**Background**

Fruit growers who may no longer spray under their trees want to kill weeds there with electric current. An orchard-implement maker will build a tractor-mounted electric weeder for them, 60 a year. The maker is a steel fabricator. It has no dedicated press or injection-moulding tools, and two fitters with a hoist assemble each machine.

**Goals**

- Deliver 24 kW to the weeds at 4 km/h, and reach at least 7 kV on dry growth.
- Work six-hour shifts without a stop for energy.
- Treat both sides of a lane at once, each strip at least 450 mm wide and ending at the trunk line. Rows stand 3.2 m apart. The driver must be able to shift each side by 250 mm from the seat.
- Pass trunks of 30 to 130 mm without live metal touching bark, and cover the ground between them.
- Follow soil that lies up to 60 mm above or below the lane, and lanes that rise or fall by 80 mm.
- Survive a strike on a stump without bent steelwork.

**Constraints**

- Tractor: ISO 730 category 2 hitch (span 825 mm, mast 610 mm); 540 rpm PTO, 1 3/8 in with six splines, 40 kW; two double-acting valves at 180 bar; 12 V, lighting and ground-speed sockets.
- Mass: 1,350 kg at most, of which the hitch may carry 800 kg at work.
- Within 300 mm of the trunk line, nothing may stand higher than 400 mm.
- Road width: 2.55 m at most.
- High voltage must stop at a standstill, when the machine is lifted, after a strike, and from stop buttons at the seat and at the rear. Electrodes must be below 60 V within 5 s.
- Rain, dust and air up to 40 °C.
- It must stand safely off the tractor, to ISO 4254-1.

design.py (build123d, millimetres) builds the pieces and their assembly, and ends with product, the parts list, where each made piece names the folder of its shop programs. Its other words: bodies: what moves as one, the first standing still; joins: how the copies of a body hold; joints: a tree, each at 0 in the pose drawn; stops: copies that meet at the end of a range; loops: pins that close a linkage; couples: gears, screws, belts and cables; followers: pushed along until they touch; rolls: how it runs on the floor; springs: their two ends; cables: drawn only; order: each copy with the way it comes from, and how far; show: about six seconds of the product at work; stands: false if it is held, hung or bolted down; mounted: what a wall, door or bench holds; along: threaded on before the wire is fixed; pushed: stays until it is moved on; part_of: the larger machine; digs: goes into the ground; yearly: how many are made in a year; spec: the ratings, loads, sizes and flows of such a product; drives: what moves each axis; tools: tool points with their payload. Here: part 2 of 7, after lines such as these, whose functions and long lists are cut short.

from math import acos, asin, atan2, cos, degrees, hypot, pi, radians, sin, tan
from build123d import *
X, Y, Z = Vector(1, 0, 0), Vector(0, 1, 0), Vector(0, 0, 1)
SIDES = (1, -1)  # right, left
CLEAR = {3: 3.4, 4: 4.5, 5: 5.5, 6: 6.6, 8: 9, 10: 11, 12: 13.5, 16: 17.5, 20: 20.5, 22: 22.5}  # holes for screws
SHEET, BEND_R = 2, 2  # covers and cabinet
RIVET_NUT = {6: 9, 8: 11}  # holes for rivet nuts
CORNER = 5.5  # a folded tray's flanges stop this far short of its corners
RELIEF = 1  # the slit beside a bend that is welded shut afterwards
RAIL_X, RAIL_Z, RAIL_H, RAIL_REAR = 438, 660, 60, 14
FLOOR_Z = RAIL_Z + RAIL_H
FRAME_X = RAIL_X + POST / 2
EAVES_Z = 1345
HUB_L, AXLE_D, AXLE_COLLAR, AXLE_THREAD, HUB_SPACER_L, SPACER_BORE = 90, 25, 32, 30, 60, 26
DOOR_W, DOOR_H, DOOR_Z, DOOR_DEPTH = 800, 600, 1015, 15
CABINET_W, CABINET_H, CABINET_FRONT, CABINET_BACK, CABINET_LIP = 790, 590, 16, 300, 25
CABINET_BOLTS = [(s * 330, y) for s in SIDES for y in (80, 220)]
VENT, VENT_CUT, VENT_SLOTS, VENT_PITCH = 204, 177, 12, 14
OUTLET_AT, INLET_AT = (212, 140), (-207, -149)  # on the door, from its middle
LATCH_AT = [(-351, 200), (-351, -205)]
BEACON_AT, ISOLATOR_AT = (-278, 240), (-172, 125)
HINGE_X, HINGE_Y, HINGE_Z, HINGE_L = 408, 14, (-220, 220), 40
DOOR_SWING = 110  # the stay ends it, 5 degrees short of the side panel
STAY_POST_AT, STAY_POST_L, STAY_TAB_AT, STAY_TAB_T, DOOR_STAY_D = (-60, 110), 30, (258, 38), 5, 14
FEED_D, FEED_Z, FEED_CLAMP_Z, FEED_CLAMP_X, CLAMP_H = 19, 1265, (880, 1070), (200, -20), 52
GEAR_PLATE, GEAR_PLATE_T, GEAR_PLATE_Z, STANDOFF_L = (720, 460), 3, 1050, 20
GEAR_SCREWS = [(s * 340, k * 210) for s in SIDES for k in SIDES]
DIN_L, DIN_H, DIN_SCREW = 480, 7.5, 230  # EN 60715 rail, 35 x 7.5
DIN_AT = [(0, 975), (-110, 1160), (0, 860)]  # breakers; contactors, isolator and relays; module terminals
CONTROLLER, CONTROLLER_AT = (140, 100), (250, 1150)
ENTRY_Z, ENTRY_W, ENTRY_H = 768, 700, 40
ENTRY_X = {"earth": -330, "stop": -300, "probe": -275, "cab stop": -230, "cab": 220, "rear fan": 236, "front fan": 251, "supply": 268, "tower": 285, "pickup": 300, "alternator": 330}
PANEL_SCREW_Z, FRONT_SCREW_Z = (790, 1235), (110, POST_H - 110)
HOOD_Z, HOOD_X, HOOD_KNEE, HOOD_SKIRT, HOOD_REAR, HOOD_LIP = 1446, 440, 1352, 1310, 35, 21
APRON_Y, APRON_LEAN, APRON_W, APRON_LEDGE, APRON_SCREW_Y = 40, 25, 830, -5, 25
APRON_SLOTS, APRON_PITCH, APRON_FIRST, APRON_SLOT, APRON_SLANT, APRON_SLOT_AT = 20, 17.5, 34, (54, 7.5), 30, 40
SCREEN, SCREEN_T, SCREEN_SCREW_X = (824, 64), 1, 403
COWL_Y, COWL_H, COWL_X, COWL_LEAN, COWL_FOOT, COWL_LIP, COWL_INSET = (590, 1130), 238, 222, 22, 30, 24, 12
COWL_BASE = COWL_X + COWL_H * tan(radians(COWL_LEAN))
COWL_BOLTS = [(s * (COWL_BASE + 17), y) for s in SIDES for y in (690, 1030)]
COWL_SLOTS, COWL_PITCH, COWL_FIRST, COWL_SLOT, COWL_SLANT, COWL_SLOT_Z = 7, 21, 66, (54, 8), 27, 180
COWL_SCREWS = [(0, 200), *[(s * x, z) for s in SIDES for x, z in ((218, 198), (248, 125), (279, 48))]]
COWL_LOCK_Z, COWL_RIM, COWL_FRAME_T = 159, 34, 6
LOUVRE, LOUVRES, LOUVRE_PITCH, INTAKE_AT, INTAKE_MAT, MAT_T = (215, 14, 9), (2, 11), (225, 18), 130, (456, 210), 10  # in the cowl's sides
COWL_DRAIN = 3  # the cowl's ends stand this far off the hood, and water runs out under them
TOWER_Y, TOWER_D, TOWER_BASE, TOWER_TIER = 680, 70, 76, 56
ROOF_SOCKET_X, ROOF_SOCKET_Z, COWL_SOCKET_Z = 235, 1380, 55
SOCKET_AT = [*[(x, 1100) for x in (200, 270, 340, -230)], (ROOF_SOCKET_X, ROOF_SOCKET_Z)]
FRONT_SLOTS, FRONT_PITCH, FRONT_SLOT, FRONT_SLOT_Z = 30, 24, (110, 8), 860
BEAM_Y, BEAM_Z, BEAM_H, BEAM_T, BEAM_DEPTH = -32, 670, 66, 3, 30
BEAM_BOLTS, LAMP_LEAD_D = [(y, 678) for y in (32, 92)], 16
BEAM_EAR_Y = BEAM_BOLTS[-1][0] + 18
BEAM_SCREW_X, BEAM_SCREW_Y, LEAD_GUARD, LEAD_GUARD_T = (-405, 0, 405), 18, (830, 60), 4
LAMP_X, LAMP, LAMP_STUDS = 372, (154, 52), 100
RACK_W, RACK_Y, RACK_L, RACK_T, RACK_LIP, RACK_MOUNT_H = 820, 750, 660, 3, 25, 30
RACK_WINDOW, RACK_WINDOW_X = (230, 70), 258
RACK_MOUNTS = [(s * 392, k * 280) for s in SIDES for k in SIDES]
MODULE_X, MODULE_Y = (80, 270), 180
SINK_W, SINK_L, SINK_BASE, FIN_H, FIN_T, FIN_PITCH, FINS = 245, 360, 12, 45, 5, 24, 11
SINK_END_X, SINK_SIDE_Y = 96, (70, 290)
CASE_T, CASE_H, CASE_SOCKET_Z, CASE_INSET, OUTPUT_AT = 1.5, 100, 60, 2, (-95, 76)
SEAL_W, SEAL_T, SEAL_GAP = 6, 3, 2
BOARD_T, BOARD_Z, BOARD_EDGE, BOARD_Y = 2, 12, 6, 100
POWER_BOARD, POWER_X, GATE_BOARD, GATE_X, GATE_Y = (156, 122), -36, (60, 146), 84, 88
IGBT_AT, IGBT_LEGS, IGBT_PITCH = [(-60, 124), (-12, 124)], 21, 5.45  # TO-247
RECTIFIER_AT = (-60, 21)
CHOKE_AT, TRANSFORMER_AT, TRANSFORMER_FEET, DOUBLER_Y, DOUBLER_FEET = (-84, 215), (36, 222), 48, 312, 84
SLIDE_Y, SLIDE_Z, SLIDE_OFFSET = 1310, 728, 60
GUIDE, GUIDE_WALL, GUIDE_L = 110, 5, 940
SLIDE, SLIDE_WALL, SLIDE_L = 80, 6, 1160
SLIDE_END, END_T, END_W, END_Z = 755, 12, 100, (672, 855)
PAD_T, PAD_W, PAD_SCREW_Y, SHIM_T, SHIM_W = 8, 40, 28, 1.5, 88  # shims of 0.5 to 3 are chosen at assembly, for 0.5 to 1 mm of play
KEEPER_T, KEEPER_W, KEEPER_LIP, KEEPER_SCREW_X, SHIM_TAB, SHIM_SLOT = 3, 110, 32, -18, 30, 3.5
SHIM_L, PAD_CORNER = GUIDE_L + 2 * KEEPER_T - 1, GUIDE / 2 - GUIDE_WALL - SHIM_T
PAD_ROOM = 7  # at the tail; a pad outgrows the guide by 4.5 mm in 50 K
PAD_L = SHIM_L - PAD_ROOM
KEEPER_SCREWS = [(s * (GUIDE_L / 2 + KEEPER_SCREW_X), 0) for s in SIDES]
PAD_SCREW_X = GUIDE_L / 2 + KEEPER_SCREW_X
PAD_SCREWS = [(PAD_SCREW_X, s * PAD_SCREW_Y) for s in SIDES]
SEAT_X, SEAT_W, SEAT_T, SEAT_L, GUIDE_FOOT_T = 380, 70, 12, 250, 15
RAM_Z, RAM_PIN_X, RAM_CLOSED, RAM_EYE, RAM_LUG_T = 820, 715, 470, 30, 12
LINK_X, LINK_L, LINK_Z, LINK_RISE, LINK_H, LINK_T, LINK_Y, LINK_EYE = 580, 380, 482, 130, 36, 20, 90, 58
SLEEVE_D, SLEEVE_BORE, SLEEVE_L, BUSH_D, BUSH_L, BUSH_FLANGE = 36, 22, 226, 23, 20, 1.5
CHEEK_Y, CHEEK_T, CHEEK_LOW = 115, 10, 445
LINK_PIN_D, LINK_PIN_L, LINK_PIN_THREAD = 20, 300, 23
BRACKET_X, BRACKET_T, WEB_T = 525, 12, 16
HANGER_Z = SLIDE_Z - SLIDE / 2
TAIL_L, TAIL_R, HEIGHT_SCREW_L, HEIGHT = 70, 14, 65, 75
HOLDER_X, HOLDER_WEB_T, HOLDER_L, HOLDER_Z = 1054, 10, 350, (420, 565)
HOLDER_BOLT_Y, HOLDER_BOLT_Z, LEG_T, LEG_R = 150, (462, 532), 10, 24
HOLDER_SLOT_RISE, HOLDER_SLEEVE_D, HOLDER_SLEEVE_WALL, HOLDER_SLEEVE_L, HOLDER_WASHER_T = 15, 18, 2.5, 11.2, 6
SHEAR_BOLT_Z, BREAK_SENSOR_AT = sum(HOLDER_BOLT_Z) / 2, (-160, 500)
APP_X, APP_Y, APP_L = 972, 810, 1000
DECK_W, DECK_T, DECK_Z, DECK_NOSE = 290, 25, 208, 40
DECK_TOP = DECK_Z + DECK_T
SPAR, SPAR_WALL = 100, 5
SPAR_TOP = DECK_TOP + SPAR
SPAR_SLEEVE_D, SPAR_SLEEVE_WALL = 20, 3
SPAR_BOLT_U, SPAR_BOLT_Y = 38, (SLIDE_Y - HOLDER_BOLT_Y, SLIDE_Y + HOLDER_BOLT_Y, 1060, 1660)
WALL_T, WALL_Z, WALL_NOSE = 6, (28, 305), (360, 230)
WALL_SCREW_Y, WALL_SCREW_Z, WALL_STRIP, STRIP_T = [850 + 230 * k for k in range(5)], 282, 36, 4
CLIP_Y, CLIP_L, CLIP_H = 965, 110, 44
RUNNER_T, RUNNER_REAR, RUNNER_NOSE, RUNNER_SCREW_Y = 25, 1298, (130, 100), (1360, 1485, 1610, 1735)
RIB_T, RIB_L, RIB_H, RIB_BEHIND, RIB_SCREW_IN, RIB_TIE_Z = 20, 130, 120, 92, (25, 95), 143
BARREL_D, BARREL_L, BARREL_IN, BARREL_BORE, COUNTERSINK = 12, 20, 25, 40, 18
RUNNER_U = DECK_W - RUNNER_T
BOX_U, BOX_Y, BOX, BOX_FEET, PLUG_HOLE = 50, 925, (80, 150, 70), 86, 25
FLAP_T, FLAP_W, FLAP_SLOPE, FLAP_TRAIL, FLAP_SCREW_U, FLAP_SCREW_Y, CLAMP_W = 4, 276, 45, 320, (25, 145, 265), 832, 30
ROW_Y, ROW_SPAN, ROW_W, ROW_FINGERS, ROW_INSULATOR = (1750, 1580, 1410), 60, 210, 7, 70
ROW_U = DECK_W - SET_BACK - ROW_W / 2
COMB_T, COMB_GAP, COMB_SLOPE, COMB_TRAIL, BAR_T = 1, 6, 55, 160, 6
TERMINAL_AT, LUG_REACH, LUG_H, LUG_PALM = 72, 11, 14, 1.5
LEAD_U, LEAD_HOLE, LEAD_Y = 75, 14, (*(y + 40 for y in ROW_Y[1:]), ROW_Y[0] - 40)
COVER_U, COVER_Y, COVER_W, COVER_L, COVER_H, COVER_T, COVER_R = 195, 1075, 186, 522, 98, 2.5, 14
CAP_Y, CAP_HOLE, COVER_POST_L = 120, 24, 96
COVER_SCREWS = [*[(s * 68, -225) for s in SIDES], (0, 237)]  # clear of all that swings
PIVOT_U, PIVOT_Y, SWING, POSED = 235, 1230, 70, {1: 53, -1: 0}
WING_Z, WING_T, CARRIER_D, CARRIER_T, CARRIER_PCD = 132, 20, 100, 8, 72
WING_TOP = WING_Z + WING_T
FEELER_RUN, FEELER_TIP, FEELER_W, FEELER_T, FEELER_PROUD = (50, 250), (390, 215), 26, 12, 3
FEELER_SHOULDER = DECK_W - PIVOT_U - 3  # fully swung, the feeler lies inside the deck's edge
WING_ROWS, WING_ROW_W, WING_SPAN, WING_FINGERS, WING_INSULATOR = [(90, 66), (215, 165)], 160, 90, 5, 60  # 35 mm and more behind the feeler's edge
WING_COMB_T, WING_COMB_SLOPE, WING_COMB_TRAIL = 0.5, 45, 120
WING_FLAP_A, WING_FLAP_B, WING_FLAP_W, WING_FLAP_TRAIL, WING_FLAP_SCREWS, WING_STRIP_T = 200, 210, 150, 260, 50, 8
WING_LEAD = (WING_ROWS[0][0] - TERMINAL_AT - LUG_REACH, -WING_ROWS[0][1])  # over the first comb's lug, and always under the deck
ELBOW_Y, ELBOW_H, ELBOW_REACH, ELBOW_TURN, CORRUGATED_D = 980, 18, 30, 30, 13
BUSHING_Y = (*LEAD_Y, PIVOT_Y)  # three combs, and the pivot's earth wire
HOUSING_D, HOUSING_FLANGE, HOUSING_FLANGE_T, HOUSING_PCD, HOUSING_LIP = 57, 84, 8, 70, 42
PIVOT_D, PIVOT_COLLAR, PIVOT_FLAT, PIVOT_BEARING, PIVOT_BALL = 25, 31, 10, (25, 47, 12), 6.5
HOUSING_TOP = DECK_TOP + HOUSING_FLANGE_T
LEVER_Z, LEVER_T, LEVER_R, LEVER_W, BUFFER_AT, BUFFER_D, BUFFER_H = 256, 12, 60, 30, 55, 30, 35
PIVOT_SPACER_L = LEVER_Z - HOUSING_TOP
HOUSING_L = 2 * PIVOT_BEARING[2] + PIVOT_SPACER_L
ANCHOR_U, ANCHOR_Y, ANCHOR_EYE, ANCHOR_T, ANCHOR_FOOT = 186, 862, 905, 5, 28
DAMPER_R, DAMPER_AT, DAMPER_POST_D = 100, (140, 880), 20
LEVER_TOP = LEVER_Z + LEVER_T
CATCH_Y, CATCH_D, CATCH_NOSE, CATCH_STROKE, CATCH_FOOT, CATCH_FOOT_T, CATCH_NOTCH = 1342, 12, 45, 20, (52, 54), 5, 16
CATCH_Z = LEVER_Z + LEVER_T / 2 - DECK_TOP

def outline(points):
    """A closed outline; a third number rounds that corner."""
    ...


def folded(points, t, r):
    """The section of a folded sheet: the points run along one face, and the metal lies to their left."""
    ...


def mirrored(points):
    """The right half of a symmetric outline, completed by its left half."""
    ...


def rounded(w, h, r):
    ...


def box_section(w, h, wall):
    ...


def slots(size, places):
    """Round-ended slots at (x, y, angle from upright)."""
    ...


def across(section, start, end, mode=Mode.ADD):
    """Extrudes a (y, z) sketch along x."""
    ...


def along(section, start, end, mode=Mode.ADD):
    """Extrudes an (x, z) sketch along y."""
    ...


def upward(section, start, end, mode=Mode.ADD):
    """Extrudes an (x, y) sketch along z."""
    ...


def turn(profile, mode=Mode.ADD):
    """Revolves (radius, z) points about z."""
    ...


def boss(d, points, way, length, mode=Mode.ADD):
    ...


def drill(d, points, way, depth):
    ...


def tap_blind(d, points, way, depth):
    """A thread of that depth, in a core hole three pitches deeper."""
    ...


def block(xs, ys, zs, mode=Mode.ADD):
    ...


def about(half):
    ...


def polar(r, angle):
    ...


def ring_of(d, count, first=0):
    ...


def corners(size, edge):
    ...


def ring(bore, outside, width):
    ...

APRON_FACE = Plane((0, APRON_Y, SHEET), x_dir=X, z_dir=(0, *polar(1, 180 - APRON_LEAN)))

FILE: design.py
def make_apron():
    """The sloping vent under the hood's lip, with the ledge over the door."""
    rise = HOOD_Z - SHEET - 2 - EAVES_Z
    top = (APRON_Y + (rise - SHEET) * tan(radians(APRON_LEAN)), rise)
    field = [(s * (APRON_FIRST + k * APRON_PITCH), APRON_SLOT_AT, s * APRON_SLANT) for s in SIDES for k in range(APRON_SLOTS)]
    with BuildPart() as part:
        across(folded([top, (APRON_Y, SHEET), (APRON_LEDGE + 10, SHEET)], SHEET, BEND_R), *about(APRON_W / 2))
        across(folded([(APRON_Y - 5, SHEET), (APRON_LEDGE, SHEET), (APRON_LEDGE, -12)], SHEET, BEND_R), *about(FRAME_X - 3))
        extrude(APRON_FACE * slots(APRON_SLOT, field), -SHEET, mode=Mode.SUBTRACT)
        drill(CLEAR[6], [(s * RAIL_X, APRON_SCREW_Y, 0) for s in SIDES], Z, SHEET)
        drill(CLEAR[6], [APRON_FACE.from_local_coords((s * SCREEN_SCREW_X, APRON_SLOT_AT)) for s in SIDES], -APRON_FACE.z_dir, SHEET)
    return part.part


def make_front_wall():
    top, knee = HOOD_Z - SHEET - 1 - FLOOR_Z, HOOD_KNEE - FLOOR_Z
    with BuildPart() as part:
        along(outline(mirrored([(FRAME_X - 1, 0, 3), (FRAME_X - 1, knee), (HOOD_X - 3, top, 3)])), 0, SHEET)
        along(slots(FRONT_SLOT, [((k - (FRONT_SLOTS - 1) / 2) * FRONT_PITCH, FRONT_SLOT_Z - FLOOR_Z, 0) for k in range(FRONT_SLOTS)]), 0, SHEET, Mode.SUBTRACT)
        drill(CLEAR[8], [(s * RAIL_X, 0, z) for s in SIDES for z in FRONT_SCREW_Z], Y, SHEET)
        drill(CLEAR[22], [(x, 0, z - FLOOR_Z) for x, z in SOCKET_AT], Y, SHEET)
    return part.part


def cowl_outline(gap):
    """The upper cover's end, that far inside its outer face."""
    side = gap / cos(radians(COWL_LEAN))
    return COWL_BASE - side, COWL_X - side + gap * tan(radians(COWL_LEAN)), COWL_H - gap


def cowl_side(side):
    """The outer face of the cowl's side, from the middle of its intake."""
    (up, out), x = polar(1, COWL_LEAN), side * COWL_BASE
    return Plane((x - side * out * INTAKE_AT, (COWL_Y[1] - COWL_Y[0]) / 2, up * INTAKE_AT), x_dir=Y * side, z_dir=(side * up, 0, out))


def cowl_sheet():
    foot = COWL_BASE - SHEET * tan(radians(COWL_LEAN))
    length = COWL_Y[1] - COWL_Y[0]
    with BuildPart() as part:
        along(folded(mirrored([(COWL_BASE + COWL_FOOT, SHEET), (foot, SHEET), (COWL_X, COWL_H)]), SHEET, BEND_R), 0, length)
        across(folded([(20, COWL_H), (-6, COWL_H), (-6 - COWL_LIP / 2, COWL_H - COWL_LIP)], SHEET, BEND_R), *about(COWL_X - 4))
        drill(CLEAR[8], [(x, y - COWL_Y[0], 0) for x, y in COWL_BOLTS], Z, SHEET)
        drill(CLEAR[22], [(0, TOWER_Y - COWL_Y[0], COWL_H)], -Z, SHEET)
    return part.part


def louvre():
    """The shape that the punch raises: a hood that is open along its lower edge."""
    length, w, h = LOUVRE
    with BuildPart() as part:
        across(outline([(-w / 2, 0), (w / 2, 0), (-w / 2, h)]), *about(length / 2))
        along(outline(mirrored([(length / 2, 0), (length / 2 - h, h)])), *about(w / 2), Mode.INTERSECT)
    return part.part


def make_cowl():
    """Its louvres open downward, so that rain runs off over them."""
    sheet, hood = cowl_sheet(), louvre()
    with BuildPart() as part:
        add(sheet)
        for depth, mode in ((0, Mode.ADD), (SHEET, Mode.SUBTRACT)):
            with Locations(*[cowl_side(s).offset(-depth) for s in SIDES]), GridLocations(*LOUVRE_PITCH, *LOUVRES):
                add(hood, mode=mode)
    return part.part


def cowl_window(side, lap=0):
    inner, shoulder, _ = cowl_outline(COWL_RIM - lap)
    low, top, strap = 20 - lap, COWL_H - SHEET - 20 + lap, 16 - lap
    return outline([(side * strap, low, 6), (side * (inner - 9), low, 6), (side * (shoulder - 6), top, 6), (side * strap, top, 6)])


def make_cowl_frame():
    base, top, high = cowl_outline(SHEET)
    with BuildPart() as part:
        along(outline(mirrored([(base - COWL_DRAIN * tan(radians(COWL_LEAN)), COWL_DRAIN), (top, high, 3)])), 0, COWL_FRAME_T)
        for s in SIDES:
            along(cowl_window(s), 0, COWL_FRAME_T, Mode.SUBTRACT)
        drill(6, [(x, 0, z) for x, z in COWL_SCREWS], Y, COWL_FRAME_T)
        drill(RIVET_NUT[8], [(0, 0, COWL_LOCK_Z)], Y, COWL_FRAME_T)
    return part.part


def cowl_plate():
    base, top, high = cowl_outline(SHEET + 1)
    with BuildPart() as part:
        along(outline(mirrored([(base - COWL_DRAIN * tan(radians(COWL_LEAN)), COWL_DRAIN), (top, high, 3)])), -SHEET, 0)
        drill(CLEAR[6], [(x, 0, z) for x, z in COWL_SCREWS], -Y, SHEET)
        drill(CLEAR[8], [(0, 0, COWL_LOCK_Z)], -Y, SHEET)
    return part.part


def make_cowl_end():
    field = [(s * (COWL_FIRST + k * COWL_PITCH), COWL_SLOT_Z, s * COWL_SLANT) for s in SIDES for k in range(COWL_SLOTS)]
    with BuildPart() as part:
        add(cowl_plate())
        along(slots(COWL_SLOT, field), -SHEET, 0, Mode.SUBTRACT)
    return part.part


def make_cowl_front():
    """Shut against driving rain and the tractor's spray; it carries the socket of fans and signal tower."""
    with BuildPart() as part:
        add(cowl_plate())
        drill(CLEAR[22], [(-ROOF_SOCKET_X, 0, COWL_SOCKET_Z)], -Y, SHEET)
    return part.part


def make_rear_beam():
    x, z, ear = FRAME_X + BEAM_T, BEAM_H / 2, BEAM_EAR_Y - BEAM_Y
    with BuildPart() as part:
        across(folded([(BEAM_DEPTH, z), (0, z), (0, -z), (BEAM_DEPTH, -z)], BEAM_T, BEAM_T), *about(x - 8))
        upward(folded([(-x, ear), (-x, 0), (x, 0), (x, ear)], BEAM_T, BEAM_T), *about(z - 8))
        drill(CLEAR[8], [(-x, y - BEAM_Y, high - BEAM_Z) for y, high in BEAM_BOLTS], X, 2 * x)
        drill(CLEAR[5], [(s * LAMP_X + k * LAMP_STUDS / 2, 0, 0) for s in SIDES for k in SIDES], Y, BEAM_T)
        drill(12, [(s * LAMP_X, 0, 0) for s in SIDES], Y, BEAM_T)
        drill(CLEAR[6], [(u, BEAM_SCREW_Y, -z) for u in BEAM_SCREW_X], Z, BEAM_T)
    return part.part


def make_lead_guard():
    """Keeps what the wheels throw up off the tail lamps' lead."""
    with BuildPart() as part:
        upward(Pos(0, LEAD_GUARD[1] / 2 - 11) * rounded(*LEAD_GUARD, 4), 0, LEAD_GUARD_T)
        drill(6, [(x, 0, 0) for x in BEAM_SCREW_X], Z, LEAD_GUARD_T)
    return part.part


# ---------------------------------------------------------------- switch cabinet

def make_cabinet_shell():
    x, depth = CABINET_W / 2, CABINET_BACK - CABINET_FRONT
    with BuildPart() as part:
        upward(folded(mirrored([(x - CABINET_LIP, -depth), (x, -depth), (x, 0)]), SHEET, BEND_R), *about(CABINET_H / 2 - SHEET))
        along(Pos(0, ENTRY_Z - DOOR_Z) * rounded(ENTRY_W, ENTRY_H, 4), -SHEET, 0, Mode.SUBTRACT)
        drill(8.7, [(x, 0, z + GEAR_PLATE_Z - DOOR_Z) for x, z in GEAR_SCREWS], -Y, SHEET)
    return part.part


def cabinet_end(holes):
    """Covers the shell's whole edge, its lips too. It is welded tight all round, with the two relief slits, and the sealing face is ground flush."""
    depth, lip = CABINET_BACK - CABINET_FRONT, CABINET_W / 2 - CABINET_LIP - 0.5
    with BuildPart() as part:
        upward(outline(mirrored([(lip + RELIEF, CORNER), (lip + RELIEF, 0), (CABINET_W / 2, 0, BEND_R + SHEET), (CABINET_W / 2, depth, BEND_R + SHEET)])), 0, SHEET)
        across(folded([(0, CABINET_LIP), (0, 0), (20, 0)], SHEET, BEND_R), *about(lip))
        if holes:
            drill(CLEAR[10], [(x, y - CABINET_FRONT, 0) for x, y in holes], Z, SHEET)
            drill(CLEAR[6], [(STAY_POST_AT[0], STAY_POST_AT[1] - CABINET_FRONT, 0)], Z, SHEET)
    return part.part


def make_cabinet_floor():
    return cabinet_end(CABINET_BOLTS)


def make_cabinet_roof():
    return cabinet_end([])


def make_door():
    x, z = DOOR_W / 2, DOOR_H / 2
    with BuildPart() as part:
        across(folded([(DOOR_DEPTH, z), (0, z), (0, -z), (DOOR_DEPTH, -z)], SHEET, BEND_R), *about(x - CORNER))
        upward(folded([(-x, DOOR_DEPTH), (-x, 0), (x, 0), (x, DOOR_DEPTH)], SHEET, BEND_R), *about(z - CORNER))
        for place in (OUTLET_AT, INLET_AT):
            along(Pos(*place) * rounded(VENT_CUT, VENT_CUT, 1), 0, SHEET, Mode.SUBTRACT)
        drill(CLEAR[22], [(x, 0, z) for x, z in (*LATCH_AT, BEACON_AT, ISOLATOR_AT)], Y, SHEET)
    return part.part


def make_stay_tab():
    with BuildPart() as part:
        upward(outline(mirrored([(25, SHEET - STAY_TAB_AT[1]), (12, 12, 10)])), 0, STAY_TAB_T)
        drill(8.3, [(0, 0, 0)], Z, STAY_TAB_T)
    return part.part


def stay_length(opened):
    hinge = Vector(HINGE_X, HINGE_Y)
    return (hinge + (Vector(*STAY_TAB_AT) - hinge).rotate(Axis.Z, opened) - Vector(*STAY_POST_AT)).length


STAY_CLOSED = round(stay_length(0)) - 5
STAY_STROKE = round(stay_length(DOOR_SWING) - STAY_CLOSED, 1)


def make_gear_plate():
    with BuildPart() as part:
        along(rounded(*GEAR_PLATE, 5), 0, GEAR_PLATE_T)
        drill(CLEAR[6], [(x, 0, z) for x, z in GEAR_SCREWS], Y, GEAR_PLATE_T)
        drill(CLEAR[5], [(x + s * DIN_SCREW, 0, z - GEAR_PLATE_Z) for x, z in DIN_AT for s in SIDES], Y, GEAR_PLATE_T)
        drill(CLEAR[6], [*[(ENTRY_X["alternator"], 0, z - GEAR_PLATE_Z) for z in FEED_CLAMP_Z], *[(x, 0, FEED_Z - GEAR_PLATE_Z) for x in FEED_CLAMP_X]], Y, GEAR_PLATE_T)
        drill(3, [(CONTROLLER_AT[0] + x, 0, CONTROLLER_AT[1] + z - GEAR_PLATE_Z) for x, z in corners(CONTROLLER, BOARD_EDGE)], Y, GEAR_PLATE_T)
    return part.part


def board(size, legs=()):
    with BuildPart() as part:
        upward(rounded(*size, 0), 0, BOARD_T)
        drill(3.2, [(x, y, 0) for x, y in corners(size, BOARD_EDGE)], Z, BOARD_T)
        if legs:
            drill(1.5, legs, Z, BOARD_T)
    return part.part


def make_controller_board():
    return board(CONTROLLER)


# ---------------------------------------------------------------- high-voltage modules

def make_power_board():
    return board(POWER_BOARD, [(x - POWER_X + k * IGBT_PITCH, y - IGBT_LEGS - BOARD_Y, 0) for x, y in IGBT_AT for k in (-1, 0, 1)])


def make_gate_board():
    return board(GATE_BOARD)


BOARD_POSTS = [(x0 + x, y0 + y) for size, x0, y0 in ((POWER_BOARD, POWER_X, BOARD_Y), (GATE_BOARD, GATE_X, GATE_Y)) for x, y in corners(size, BOARD_EDGE)]
COIL_SCREWS = [*[(TRANSFORMER_AT[0] + s * TRANSFORMER_FEET, TRANSFORMER_AT[1]) for s in SIDES], *[(s * DOUBLER_FEET, DOUBLER_Y) for s in SIDES], CHOKE_AT, RECTIFIER_AT]


def sink_section():
    """The extruded profile, as (x, z, corner radius)."""
    points = [(-SINK_W / 2, 0, 0.5)]
    for k in range(FINS):
        x = (k - (FINS - 1) / 2) * FIN_PITCH
        points += [(x - FIN_T / 2, -SINK_BASE, 2)] * (k > 0)
        points += [(x - FIN_T / 2, -SINK_BASE - FIN_H, 1), (x + FIN_T / 2, -SINK_BASE - FIN_H, 1)]
        points += [(x + FIN_T / 2, -SINK_BASE, 2)] * (k < FINS - 1)
    return [*points, (SINK_W / 2, 0, 0.5)]


def make_heat_sink():
    with BuildPart() as part:
        along(outline(sink_section()), 0, SINK_L)
        drill(3, [(x, y, 0) for x, y in BOARD_POSTS + IGBT_AT], -Z, SINK_BASE)
        drill(5, [(x, y, 0) for x, y in COIL_SCREWS], -Z, SINK_BASE)
        for s in SIDES:
            tap_blind(4, [(s * SINK_W / 2, y, -SINK_BASE / 2) for y in SINK_SIDE_Y], -X * s, 10)
            tap_blind(6, [(k * SINK_END_X, (1 - s) * SINK_L / 2, -SINK_BASE / 2) for k in SIDES], Y * s, 15)
    return part.part


def make_module_case():
    x, skirt = SINK_W / 2 + CASE_T, -SINK_BASE - 2
    with BuildPart() as part:
        along(folded([(x, skirt), (x, CASE_H), (-x, CASE_H), (-x, skirt)], CASE_T, BEND_R), *about(SINK_L / 2 - CASE_INSET))
        drill(CLEAR[4], [(-x, k - SINK_L / 2, -SINK_BASE / 2) for k in SINK_SIDE_Y], X, 2 * x)
    return part.part


def case_end(sockets):
    """Welded tight into the case; its free edge presses on the seal."""
    with BuildPart() as part:
        along(outline(mirrored([(SINK_W / 2, SEAL_GAP), (SINK_W / 2, CASE_H - CASE_T, BEND_R)])), 0, CASE_T)
        for x, z in sockets:
            drill(CLEAR[22], [(x, 0, z)], Y, CASE_T)
    return part.part


def make_case_foot():
    return case_end([(0, CASE_SOCKET_Z), OUTPUT_AT])


def make_case_head():
    return case_end([])


def make_fin_duct():
    """Closes the fins into channels."""
    x, floor = SINK_W / 2 + CASE_T, -SINK_BASE - FIN_H - 0.5
    with BuildPart() as part:
        along(folded([(x, 2), (x, floor), (-x, floor), (-x, 2)], CASE_T, BEND_R), *about(SINK_L / 2 - CASE_INSET))
        drill(CLEAR[4], [(-2 * x, k - SINK_L / 2, -SINK_BASE / 2) for k in SINK_SIDE_Y], X, 4 * x)
    return part.part


MODULES = [(s, x, y) for s in SIDES for x in MODULE_X for y in about(MODULE_Y)]


def rack_sheet():
    with BuildPart() as part:
        across(folded([(RACK_L / 2, -RACK_LIP), (RACK_L / 2, 0), (-RACK_L / 2, 0), (-RACK_L / 2, -RACK_LIP)], RACK_T, RACK_T), *about(RACK_W / 2))
        with BuildSketch():
            with Locations(*[(s * (x - 38), y) for s, x, y in MODULES]):
                RectangleRounded(40, SINK_W - 20, 6)  # air way through the fins
        extrude(amount=-RACK_T, mode=Mode.SUBTRACT)
        drill(CLEAR[6], [(s * (x - SINK_BASE / 2), y + k * SINK_END_X, 0) for s, x, y in MODULES for k in SIDES], -Z, RACK_T)
    return part.part


def make_rack_tray():
    with BuildPart() as part:
        add(rack_sheet())
        with BuildSketch():
            with Locations(*[(s * (x + 50), y) for s, x, y in MODULES]):
                RectangleRounded(70, 70, 10)  # supply plugs
            with Locations(*[(s * (x + OUTPUT_AT[1]), y + s * OUTPUT_AT[0]) for s, x, y in MODULES]):
                Circle(20)  # high-voltage plugs
            with Locations(*[(s * RACK_WINDOW_X, 0) for s in SIDES]):
                RectangleRounded(*RACK_WINDOW, 10)  # leads
        extrude(amount=-RACK_T, mode=Mode.SUBTRACT)
        drill(CLEAR[8], [(x, y, 0) for x, y in RACK_MOUNTS], -Z, RACK_T)
    return part.part


def make_rack_lid():
    """The floor of the fans' plenum, fitted with its lips up: the air leaves only through the fins."""
    return rack_sheet()


# ---------------------------------------------------------------- side slides

def make_guide():
    with BuildPart() as part:
        across(box_section(GUIDE, GUIDE, GUIDE_WALL), *about(GUIDE_L / 2))
        drill(6, [(x, y, -GUIDE / 2) for x, y in KEEPER_SCREWS], Z, GUIDE)
        drill(CLEAR[8], [(x, y, -GUIDE / 2) for x, y in PAD_SCREWS], Z, GUIDE)  # wide, so that the pads follow the side shims
    return part.part


def make_guide_foot():
    with BuildPart() as part:
        upward(rounded(SEAT_W, SEAT_L, 5), 0, GUIDE_FOOT_T)
        drill(12, [(0, s * SLIDE_OFFSET, 0) for s in SIDES], Z, GUIDE_FOOT_T)
    return part.part


def pad_section():
    """An angle, from its heel."""
    return [(0, 0), (-PAD_W, 0), (-PAD_W, -PAD_T), (-PAD_T, -PAD_T), (-PAD_T, -PAD_W), (0, -PAD_W)]


def make_slide_pad():
    """Lines a corner of the guide. It is screwed at the mouth only, by either end, and grows freely toward the tail, where it also slides out."""
    with BuildPart() as part:
        across(outline(pad_section()), *about(PAD_L / 2))
        drill(6, [(x, PAD_SCREW_Y - PAD_CORNER, 0) for x in about(PAD_SCREW_X - PAD_ROOM / 2)], -Z, PAD_T)
    return part.part


def make_pad_shim():
    with BuildPart() as part:
        upward(rounded(SHIM_L, SHIM_W, 3), -SHIM_T, 0)
        drill(CLEAR[8], [(x, y, 0) for x, y in PAD_SCREWS + KEEPER_SCREWS], -Z, SHIM_T)
    return part.part


def make_side_shim():
    """Hangs by its tabs in the keepers."""
    with BuildPart() as part:
        upward(rounded(SHIM_L, SHIM_W, 3), -SHIM_T, 0)
        upward(rounded(SHIM_L + 2 * KEEPER_T + 2, SHIM_TAB, 1), -SHIM_T, 0)
    return part.part


def make_pad_keeper():
    """Shuts pads and shims in, at each end of the guide."""
    with BuildPart() as part:
        along(folded([(-KEEPER_LIP, GUIDE / 2), (KEEPER_T, GUIDE / 2), (KEEPER_T, -GUIDE / 2), (-KEEPER_LIP, -GUIDE / 2)], KEEPER_T, KEEPER_T), *about(KEEPER_W / 2))
        across(rounded(SLIDE + 4, SLIDE + 4, 10), 0, 2 * KEEPER_T, Mode.SUBTRACT)
        for y in about(GUIDE / 2 - GUIDE_WALL - SHIM_T):
            across(Pos(y, 0) * rounded(SHIM_SLOT, SHIM_TAB + 1.5, 1), 0, 2 * KEEPER_T, Mode.SUBTRACT)
        drill(CLEAR[6], [(KEEPER_SCREW_X, 0, -GUIDE)], Z, 2 * GUIDE)
        drill(CLEAR[8], [(KEEPER_SCREW_X, y, -GUIDE) for y in about(PAD_SCREW_Y)], Z, 2 * GUIDE)
    return part.part


def ram_lug(drop, half):
    with BuildPart() as part:
        along(outline(mirrored([(half, -drop), (26, 26, 22)])), *about(RAM_LUG_T / 2))
        drill(CLEAR[20], [(0, -RAM_LUG_T, 0)], Y, 2 * RAM_LUG_T)
    return part.part


def make_base_lug():
    return ram_lug(RAM_Z - SLIDE_Z - GUIDE / 2, 32)


def make_rod_lug():
    return ram_lug(RAM_Z - SLIDE_Z - SLIDE / 2, 27)


def make_slide_arm():
    with BuildPart() as part:
        across(box_section(SLIDE, SLIDE, SLIDE_WALL), -SLIDE_L, 0)
    return part.part


def make_end_plate():
    with BuildPart() as part:
        across(Pos(0, sum(END_Z) / 2 - SLIDE_Z) * rounded(END_W, END_Z[1] - END_Z[0], 12), 0, END_T)
        drill(12, [(0, 0, 0)], X, END_T)  # vent and drain
    return part.part


def make_hanger():
    with BuildPart() as part:
        block((0, SLIDE_END - END_T - BRACKET_X), about(CHEEK_Y), (-BRACKET_T, 0))
    return part.part


def make_bracket_cheek():
    back, low, top = BRACKET_X - LINK_X, CHEEK_LOW - LINK_Z, HANGER_Z - LINK_Z
    with BuildPart() as part:
        along(outline([(back, low, 5), (34, low, 30), (34, LINK_RISE + 25, 30), (SLIDE_END - END_T - LINK_X - 20, top - 24, 8), (SLIDE_END - END_T - LINK_X - 20, top), (back, top)]), *about(CHEEK_T / 2))
        drill(CLEAR[20], [(0, -CHEEK_T, z) for z in (0, LINK_RISE)], Y, 2 * CHEEK_T)
    return part.part


TAIL_Z = LINK_Z + LINK_RISE - TAIL_L


def make_bracket_web():
    with BuildPart() as part:
        block((0, WEB_T), about(CHEEK_Y), (CHEEK_LOW + 10 - TAIL_Z, HANGER_Z - BRACKET_T - TAIL_Z))
        drill(16, [(0, 0, 0)], X, WEB_T)
    return part.part


def make_link_bar():
    with BuildPart() as part:
        block((0, LINK_L), about(LINK_T / 2), about(LINK_H / 2))
        boss(LINK_EYE, [(x, -LINK_T / 2, 0) for x in (0, LINK_L)], Y, LINK_T)
        drill(SLEEVE_D + 0.1, [(x, -LINK_T, 0) for x in (0, LINK_L)], Y, 2 * LINK_T)
    return part.part


def make_link_sleeve():
    with BuildPart() as part:
        boss(SLEEVE_D, [(0, -SLEEVE_L / 2, 0)], Y, SLEEVE_L)
        drill(SLEEVE_BORE, [(0, -SLEEVE_L / 2, 0)], Y, SLEEVE_L)
        for s in SIDES:
            drill(BUSH_D, [(0, s * SLEEVE_L / 2, 0)], -Y * s, BUSH_L + 2)
    return part.part


def link_pin_profile():
    """The washers stop on its shoulders, so that the link stays free between the cheeks."""
    r, shoulder, end = LINK_PIN_D / 2, CHEEK_Y + CHEEK_T - 0.1, LINK_PIN_L / 2
    half = [(r, shoulder - 0.5), (r - 0.5, shoulder), (8, shoulder), (8, end - 1.5), (6.5, end), (0, end)]
    return [(radius, -z) for radius, z in half[::-1]] + half


def make_link_pin():
    with BuildPart() as part:
        turn(link_pin_profile())
    return part.part


def make_link_tail():
    """Lands on the height screw when the machine is lifted; at work the applicator floats on the ground."""
    with BuildPart() as part:
        along(outline([(-8, -TAIL_L), (TAIL_R, -TAIL_L), (26, 0), (-20, 0)]), *about(LINK_T / 2))
        boss(LINK_EYE, [(0, -LINK_T / 2, 0)], Y, LINK_T)
        boss(2 * TAIL_R, [(0, -LINK_T / 2, -TAIL_L)], Y, LINK_T)
        drill(SLEEVE_D + 0.1, [(0, -LINK_T, 0)], Y, 2 * LINK_T)
    return part.part


def make_holder_cheek():
    web, low = HOLDER_X - LINK_X - LINK_L, CHEEK_LOW - LINK_Z
    with BuildPart() as part:
        along(outline([(-32, low, 25), (web, low), (web, HOLDER_Z[1] - LINK_Z), (25, LINK_RISE + 32, 20), (-32, LINK_RISE + 32, 25)]), *about(CHEEK_T / 2))
        drill(CLEAR[20], [(0, -CHEEK_T, z) for z in (0, LINK_RISE)], Y, 2 * CHEEK_T)
    return part.part


LEG_X = HOLDER_X + HOLDER_WEB_T + LEG_T


def holder_slots(end, zero):
    """Open to the front (1) or to the rear (-1), for two bolts in their sleeves."""
    width, (y, z) = HOLDER_SLEEVE_D + 1, polar(25, HOLDER_SLOT_RISE)
    return slots((50 + width, width), [(end * (HOLDER_BOLT_Y + y), high + z - zero, 90 + end * HOLDER_SLOT_RISE) for high in HOLDER_BOLT_Z])


def make_holder_web():
    high = HOLDER_Z[1] - HOLDER_Z[0]
    with BuildPart() as part:
        across(Pos(0, high / 2) * rounded(HOLDER_L, high, 8), 0, HOLDER_WEB_T)
        drill(CLEAR[12], [(0, HOLDER_BOLT_Y, z - HOLDER_Z[0]) for z in HOLDER_BOLT_Z], X, HOLDER_WEB_T)
        across(holder_slots(-1, HOLDER_Z[0]), 0, HOLDER_WEB_T, Mode.SUBTRACT)
        drill(CLEAR[5], [(0, 0, SHEAR_BOLT_Z - HOLDER_Z[0])], X, HOLDER_WEB_T)
    return part.part


def holder_leg(side):
    with BuildPart() as part:
        along(folded([(APP_X + 2 - LEG_X, 0), (0, 0), (0, HOLDER_Z[1] - SPAR_TOP)], LEG_T, LEG_R), *about(HOLDER_L / 2))
        drill(CLEAR[12], [(0, -HOLDER_BOLT_Y, z - SPAR_TOP) for z in HOLDER_BOLT_Z], -X, LEG_T)
        across(holder_slots(1, SPAR_TOP), -LEG_T, 0, Mode.SUBTRACT)
        drill(CLEAR[5], [(0, 0, SHEAR_BOLT_Z - SPAR_TOP)], -X, LEG_T)
        drill(12, [(0, BREAK_SENSOR_AT[0], BREAK_SENSOR_AT[1] - SPAR_TOP)], -X, LEG_T)
        drill(CLEAR[12], [(APP_X + SPAR_BOLT_U - LEG_X, s * HOLDER_BOLT_Y, 0) for s in SIDES], Z, LEG_T)
        if side < 0:
            mirror(about=Plane.YZ, mode=Mode.REPLACE)
    return part.part


def make_right_holder_leg():
    return holder_leg(1)


def make_left_holder_leg():
    return holder_leg(-1)


def make_holder_sleeve():
    """Longer than the thickest slotted plate (EN 10029 A) with its coat, so that the bolt doesn't clamp it."""
    return ring(HOLDER_SLEEVE_D - 2 * HOLDER_SLEEVE_WALL, HOLDER_SLEEVE_D, HOLDER_SLEEVE_L)


# ---------------------------------------------------------------- applicators

def lever_angle(swung):
    """Where the spring lever points, from outward, as on the right side."""
    return 180 + SWING / 2 - swung


BUFFER_OFF = degrees(atan2(LEVER_W / 2 + BUFFER_D / 2, BUFFER_AT))

BUFFERS = [polar(hypot(BUFFER_AT, LEVER_W / 2 + BUFFER_D / 2), angle) for angle in (lever_angle(0) + BUFFER_OFF, lever_angle(SWING) - BUFFER_OFF)]
HOUSING_SCREWS = ring_of(HOUSING_PCD, 3, 60)
BOND_U = PIVOT_U - HOUSING_PCD / 2  # the inner one goes through the deck, and takes the earth wire
ROW_HOLES = [(ROW_U + s * ROW_SPAN / 2, y) for y in ROW_Y for s in SIDES]
ANCHOR_SCREWS = [(ANCHOR_U + s * 18, ANCHOR_Y + ANCHOR_FOOT) for s in SIDES]
RUNNER_SCREWS = [(DECK_W - RUNNER_T / 2, y) for y in RUNNER_SCREW_Y]
RIB_Y = [y - RIB_BEHIND for y in ROW_Y]
RIB_SCREWS = [(RUNNER_U - inside, y) for y in RIB_Y for inside in RIB_SCREW_IN]
RIB_BARRELS = [*[(-inside, -BARREL_IN) for inside in RIB_SCREW_IN], (-BARREL_IN, RIB_TIE_Z - DECK_Z)]
CATCH_U = round(PIVOT_U + polar(DAMPER_R, lever_angle(SWING))[0] - (LEVER_W + CATCH_D) / 2 - 0.5, 1)
CATCH_SCREWS = [(x, CATCH_FOOT[1] / 2 + y) for x, y in corners(CATCH_FOOT, 8)]


def make_deck():
    def holes(d, points):
        drill(d, [(u, y - APP_Y, 0) for u, y in points], Z, DECK_T)

    with BuildPart() as part:
        upward(outline([(0, 0, 3), (DECK_W, 0, 8), (DECK_W, APP_L, DECK_NOSE), (0, APP_L, 3)]), 0, DECK_T)
        holes(CLEAR[12], [(SPAR_BOLT_U, y) for y in SPAR_BOLT_Y])
        holes(CLEAR[8], ROW_HOLES + RUNNER_SCREWS + RIB_SCREWS)
        holes(LEAD_HOLE, [(LEAD_U, y) for y in BUSHING_Y])
        holes(16, [(LEAD_U, ELBOW_Y)])
        holes(HOUSING_D + 0.2, [(PIVOT_U, PIVOT_Y)])
        holes(12.5, [(PIVOT_U + u, PIVOT_Y + y) for u, y in BUFFERS])
        holes(CLEAR[6], [DAMPER_AT, (BOND_U, PIVOT_Y)])
        holes(8, [(u, FLAP_SCREW_Y) for u in FLAP_SCREW_U] + ANCHOR_SCREWS)
        holes(6, [(PIVOT_U + u, PIVOT_Y + y) for u, y in HOUSING_SCREWS[::2]] + [(COVER_U + u, COVER_Y + y) for u, y in COVER_SCREWS])
        holes(6, [(CATCH_U + u, CATCH_Y + y) for u, y in CATCH_SCREWS])
    return part.part


def spar(side):
    def at(u, y, z):
        return u - SPAR / 2, y - APP_Y, z

    with BuildPart() as part:
        along(box_section(SPAR, SPAR, SPAR_WALL), 3, APP_L - 3)
        drill(CLEAR[12], [at(SPAR_BOLT_U, y, -SPAR / 2) for y in SPAR_BOLT_Y], Z, SPAR_WALL)
        drill(SPAR_SLEEVE_D + 0.5, [at(SPAR_BOLT_U, y, SPAR / 2) for y in SPAR_BOLT_Y], -Z, SPAR_WALL)
        drill(LEAD_HOLE, [at(LEAD_U, y, -SPAR / 2) for y in BUSHING_Y], Z, SPAR_WALL)
        drill(CLEAR[16], [at(LEAD_U, ELBOW_Y, -SPAR / 2)], Z, SPAR_WALL)
        drill(PLUG_HOLE, [at(BOX_U, BOX_Y, SPAR / 2)], -Z, SPAR_WALL)
        drill(RIVET_NUT[6], [at(BOX_U, BOX_Y + s * BOX_FEET, SPAR / 2) for s in SIDES], -Z, SPAR_WALL)
        drill(RIVET_NUT[8], [at(0, y, WALL_SCREW_Z - DECK_TOP - SPAR / 2) for y in WALL_SCREW_Y], X, SPAR_WALL)
        if side < 0:
            mirror(about=Plane.YZ, mode=Mode.REPLACE)
    return part.part


def make_right_spar():
    return spar(1)


def make_left_spar():
    return spar(-1)


def make_spar_sleeve():
    return ring(SPAR_SLEEVE_D - 2 * SPAR_SLEEVE_WALL, SPAR_SLEEVE_D, SPAR - SPAR_WALL)


def make_side_wall():
    low, top, nose = (z - WALL_SCREW_Z for z in (*WALL_Z, WALL_NOSE[1]))
    with BuildPart() as part:
        across(outline([(0, low, 10), (APP_L - WALL_NOSE[0], low, 80), (APP_L, nose, 30), (APP_L, top, 5), (0, top, 5)]), *about(WALL_T / 2))
        drill(CLEAR[8], [(-WALL_T, y - APP_Y, 0) for y in WALL_SCREW_Y], X, 2 * WALL_T)
    return part.part


def make_wall_clip():
    with BuildPart() as part:
        along(folded([(0, 0), (0, CLIP_H), (WALL_T + STRIP_T, CLIP_H)], SHEET, BEND_R), *about(CLIP_L / 2))
    return part.part


def make_runner():
    """Keeps trunks off the combs, and guides the floating applicator over the ground. The combs bear 390 to 500 of its 600 N, the sole the rest, with 30 kPa at most."""
    length, (ramp, nose), half = APP_Y + APP_L - DECK_NOSE - RUNNER_REAR, RUNNER_NOSE, RUNNER_T / 2
    with BuildPart() as part:
        across(outline([(0, 0), (0, -DECK_Z, 40), (length - ramp, -DECK_Z, 120), (length, nose - DECK_Z, 40), (length, 0)]), -half, half)
        drill(CLEAR[8], [(0, y - RUNNER_REAR, 0) for y in RUNNER_SCREW_Y], -Z, BARREL_BORE)
        drill(BARREL_D, [(-half, y - RUNNER_REAR, -BARREL_IN) for y in RUNNER_SCREW_Y], X, RUNNER_T)
        with Locations(*[Plane((s * half, y - RUNNER_REAR, RIB_TIE_Z - DECK_Z), z_dir=X * s) for y in RIB_Y for s in SIDES]):
            CounterSinkHole(CLEAR[8] / 2, COUNTERSINK / 2, RUNNER_T, 90)  # in both faces, so that it serves either side
    return part.part


def make_runner_rib():
    """Props the runner against the deck: the slide's 8.1 kN on its sole pull with 4 kN on a rib's outer screw."""
    with BuildPart() as part:
        along(outline([(0, 0), (-RIB_L, 0), (-RIB_L, -30, 10), (-20, -RIB_H, 10), (0, -RIB_H)]), *about(RIB_T / 2))
        drill(CLEAR[8], [(-inside, 0, 0) for inside in RIB_SCREW_IN], -Z, BARREL_BORE)
        drill(CLEAR[8], [(0, 0, RIB_TIE_Z - DECK_Z)], -X, BARREL_BORE)
        drill(BARREL_D, [(x, -RIB_T / 2, z) for x, z in RIB_BARRELS], Y, RIB_T)
    return part.part


def strip(length, width, t, holes):
    with BuildPart() as part:
        upward(rounded(length, width, 3), 0, t)
        drill(CLEAR[8], [(x, 0, 0) for x in holes], Z, t)
    return part.part


def make_wall_strip():
    return strip(APP_L - 20, WALL_STRIP, STRIP_T, [y - APP_Y - APP_L / 2 for y in WALL_SCREW_Y])


def make_flap_strip():
    return strip(FLAP_W, CLAMP_W, STRIP_T, [u - DECK_W / 2 for u in FLAP_SCREW_U])


def make_wing_strip():
    return strip(WING_FLAP_W, CLAMP_W, WING_STRIP_T, about(WING_FLAP_SCREWS))


def clamp_bar(length, span):
    """Clamps a comb to its insulators; the lead's lug is screwed to the inner end."""
    with BuildPart() as part:
        add(strip(length, CLAMP_W, BAR_T, about(span / 2)))
        drill(6, [(x, 0, 0) for x in about(TERMINAL_AT)], Z, BAR_T)
    return part.part


def make_row_bar():
    return clamp_bar(ROW_W, ROW_SPAN)


def make_wing_bar():
    return clamp_bar(WING_ROW_W, WING_SPAN)


def drape(drop, slope, trail, t, knee, foot):
    """The section of a strip that is clamped at the origin, falls rearward and runs out on the ground."""
    start = -CLAMP_W / 2 - 2 - (knee + t) * tan(radians(slope / 2))
    return folded([(CLAMP_W / 2, 0), (start, 0, knee), (start - drop / tan(radians(slope)), -drop, foot), (-trail, -drop)], t, knee)


def make_flap():
    with BuildPart() as part:
        across(drape(DECK_Z - FLAP_T - 8, FLAP_SLOPE, FLAP_TRAIL + 20, FLAP_T, 20, 240), *about(FLAP_W / 2))
        drill(CLEAR[8], [(u - DECK_W / 2, 0, 0) for u in FLAP_SCREW_U], -Z, FLAP_T)
    return part.part


def wing_flap(side):
    half = WING_FLAP_W / 2
    with BuildPart() as part:
        across(drape(WING_Z - FLAP_T - 1, 62, WING_FLAP_TRAIL + 10, FLAP_T, 12, 70), *about(WING_FLAP_W))
        upward(outline([(-half, 20), (-half, -185), (25, -280), (half + 35, -280), (half, -140), (half, 20)]), -WING_Z, 1, Mode.INTERSECT)
        drill(CLEAR[8], [(x, 0, 0) for x in about(WING_FLAP_SCREWS)], -Z, FLAP_T)
        if side < 0:
            mirror(about=Plane.YZ, mode=Mode.REPLACE)
    return part.part


def make_right_wing_flap():
    return wing_flap(1)


def make_left_wing_flap():
    return wing_flap(-1)


def comb(width, fingers, span, high, slope, trail, t):
    """Spring fingers with curved feet that slide over the weeds; the slots between them end round."""
    pitch, knee = (width + COMB_GAP) / fingers, 6 * t
    with BuildPart() as part:
        across(drape(high - t, slope, trail, t, knee, 40), *about(width / 2))
        with Locations(*[Pos(k * pitch - (width + COMB_GAP) / 2, -CLAMP_W / 2 - knee, 0) * Rot(slope, 0, 0) * Pos(0, -14, 0) for k in range(1, fingers)]):
            Box(COMB_GAP, 2 * trail, 2 * trail, align=(Align.CENTER, Align.MAX, Align.CENTER), mode=Mode.SUBTRACT)
            Cylinder(COMB_GAP / 2, 10, mode=Mode.SUBTRACT)
        drill(CLEAR[8], [(x, 0, 0) for x in about(span / 2)], -Z, t)
        drill(CLEAR[6], [(x, 0, 0) for x in about(TERMINAL_AT)], -Z, t)
    return part.part


def make_row_comb():
    return comb(ROW_W, ROW_FINGERS, ROW_SPAN, DECK_Z - ROW_INSULATOR, COMB_SLOPE, COMB_TRAIL, COMB_T)


def make_wing_comb():
    return comb(WING_ROW_W, WING_FINGERS, WING_SPAN, WING_Z - WING_INSULATOR, WING_COMB_SLOPE, WING_COMB_TRAIL, WING_COMB_T)


def cover_body(inset):
    """The black cover's outside, or what lies that far inside it."""
    with BuildPart() as part:
        extrude(rounded(COVER_W - 2 * inset, COVER_L - 2 * inset, COVER_R + 6 - inset), COVER_H - inset, taper=3)
        fillet(part.edges().group_by(Axis.Z)[-1], COVER_R - inset - 2)
    return part.part


def make_applicator_cover():
    with BuildPart() as part:
        add(cover_body(0))
        add(cover_body(COVER_T), mode=Mode.SUBTRACT)
        drill(CLEAR[6], [(u, y, COVER_H) for u, y in COVER_SCREWS], -Z, 2 * COVER_T)
        drill(CAP_HOLE, [(0, CAP_Y, COVER_H)], -Z, 2 * COVER_T)
        for u in about(COVER_U - CATCH_U):  # the transport catch of either side passes here
            along(Pos(u, 0) * rounded(CATCH_NOTCH, 2 * CATCH_Z + CATCH_NOTCH, 0), COVER_L / 2 - 15, COVER_L / 2, Mode.SUBTRACT)
    return part.part


# ---------------------------------------------------------------- swing sections

def on_shoulder(run, inside=0):
    """(x, y) from the pivot, along the leading edge of the feeler's inner leg; fully swung, that leg lies in the way of travel."""
    (a, b), (c, d) = polar(FEELER_SHOULDER - inside, SWING), polar(run, SWING - 90)
    return a + c, b + d


def on_feeler(share, inside=0):
    """(x, y) from the pivot, along the leading edge of the feeler's outer leg."""
    knee, tip = Vector(*on_shoulder(FEELER_RUN[1])), Vector(FEELER_TIP[0], -FEELER_TIP[1])
    p = knee + (tip - knee) * share + (tip - knee).normalized().cross(Z) * inside
    return p.X, p.Y


FEELER_HOLES = [*[on_shoulder(run, FEELER_W / 2 + 1) for run in (80, 220)], on_feeler(0.55, FEELER_W / 2 + 1)]
CARRIER_SCREWS = ring_of(CARRIER_PCD, 3, 90)
WING_HOLES = [(a + s * WING_SPAN / 2, -b) for a, b in WING_ROWS for s in SIDES]
WING_FLAP_HOLES = [(WING_FLAP_A + x, -WING_FLAP_B) for x in about(WING_FLAP_SCREWS)]


def make_wing():
    rear = -WING_FLAP_B - CLAMP_W / 2
    with BuildPart() as part:
        upward(outline([(*on_shoulder(-52, FEELER_PROUD), 45), (*on_shoulder(FEELER_RUN[1] - 1, FEELER_PROUD), 57), (*on_feeler(0.68, FEELER_PROUD), 12),
                        *[(WING_FLAP_A + s * (WING_FLAP_W / 2 + 10), rear, 20) for s in SIDES], (*on_shoulder(-52, 85), 45)]), 0, WING_T)
        drill(CLEAR[8], [(x, y, 0) for x, y in CARRIER_SCREWS + WING_HOLES], Z, WING_T)
        drill(8, [(x, y, 0) for x, y in WING_FLAP_HOLES], Z, WING_T)
        drill(6, [(x, y, 0) for x, y in FEELER_HOLES], Z, WING_T)
        drill(16, [(*WING_LEAD, 0)], Z, WING_T)
    return part.part


def make_feeler():
    root, knee = FEELER_RUN
    with BuildPart() as part:
        upward(outline([(*on_shoulder(root), 6), (*on_shoulder(knee), 60), (*on_feeler(1), 6), (*on_feeler(1, 16), 6), (*on_feeler(0.75, FEELER_W), 20),
                        (*on_shoulder(knee - 8, FEELER_W), 34), (*on_shoulder(root, FEELER_W), 6)]), 0, FEELER_T)
        drill(CLEAR[6], [(x, y, 0) for x, y in FEELER_HOLES], Z, FEELER_T)
    return part.part


def make_carrier():
    with BuildPart() as part:
        boss(CARRIER_D, [(0, 0, 0)], Z, CARRIER_T)
        drill(20.2, [(0, 0, 0)], Z, CARRIER_T)
        drill(8, [(x, y, 0) for x, y in CARRIER_SCREWS], Z, CARRIER_T)
    return part.part


PIVOT_ZERO = WING_TOP + CARRIER_T  # the shaft's z = 0 is on the carrier
PIVOT_FLAT_Z = (LEVER_Z - 1 - PIVOT_ZERO, LEVER_Z + LEVER_T - 3 - PIVOT_ZERO)
PIVOT_THREAD = (PIVOT_FLAT_Z[1] + 33, PIVOT_FLAT_Z[1] + 3)


def pivot_shaft_profile():
    r, collar, seat, step, end = PIVOT_D / 2, PIVOT_COLLAR / 2, HOUSING_TOP - HOUSING_L - PIVOT_ZERO, PIVOT_FLAT_Z[1], PIVOT_THREAD[0]
    return [(0, 1 - CARRIER_T), (9, 1 - CARRIER_T), (10, 2 - CARRIER_T), (10, 0), (collar, 0), (collar, seat), (r, seat), (r, step - 0.5), (r - 0.5, step),
            (8, step), (8, end - 1.5), (6.5, end), (0, end)]


def make_pivot_shaft():
    with BuildPart() as part:
        turn(pivot_shaft_profile())
        block((PIVOT_FLAT, PIVOT_D), about(PIVOT_D), PIVOT_FLAT_Z, Mode.SUBTRACT)
    return part.part


def pivot_housing_profile():
    """The outside from below, and the two N7 bearing seats, each from its mouth; z = 0 is on the deck."""
    r, seat, top, low = HOUSING_D / 2, PIVOT_BEARING[1] / 2 - 0.01, HOUSING_FLANGE_T, HOUSING_FLANGE_T - HOUSING_L
    upper, lower = ([(seat + 0.5, z), (seat, z + way * 0.5), (seat, z + way * PIVOT_BEARING[2]), (HOUSING_LIP / 2, z + way * PIVOT_BEARING[2])] for z, way in ((top, -1), (low, 1)))
    return [(r - 1, low), (r, low + 1), (r, 0), (HOUSING_FLANGE / 2, 0), (HOUSING_FLANGE / 2, top)], upper, lower


def make_pivot_housing():
    outside, upper, lower = pivot_housing_profile()
    with BuildPart() as part:
        turn(outside + upper + lower[::-1])
        drill(CLEAR[6], [(x, y, 0) for x, y in HOUSING_SCREWS], Z, HOUSING_FLANGE_T)
    return part.part


def make_pivot_spacer():
    return ring(SPACER_BORE, PIVOT_COLLAR, PIVOT_SPACER_L)


def make_spring_lever():
    with BuildPart() as part:
        upward(Pos(DAMPER_R / 2, 0) * slots((DAMPER_R + LEVER_W, LEVER_W), [(0, 0, 90)]), 0, LEVER_T)
        boss(44, [(0, 0, 0)], Z, LEVER_T)
        drill(PIVOT_D + 0.2, [(0, 0, 0)], Z, LEVER_T)
        block((PIVOT_FLAT + 0.1, 15), about(10), (0, LEVER_T))
        drill(8, [(LEVER_R, 0, 0)], Z, LEVER_T)
        drill(6, [(DAMPER_R, 0, 0)], Z, LEVER_T)
    return part.part


def make_damper_post():
    high = LEVER_TOP - DECK_TOP
    with BuildPart() as part:
        boss(DAMPER_POST_D, [(0, 0, 0)], Z, high)
        tap_blind(6, [(0, 0, 0)], Z, 12)
        tap_blind(6, [(0, 0, high)], -Z, 12)
    return part.part
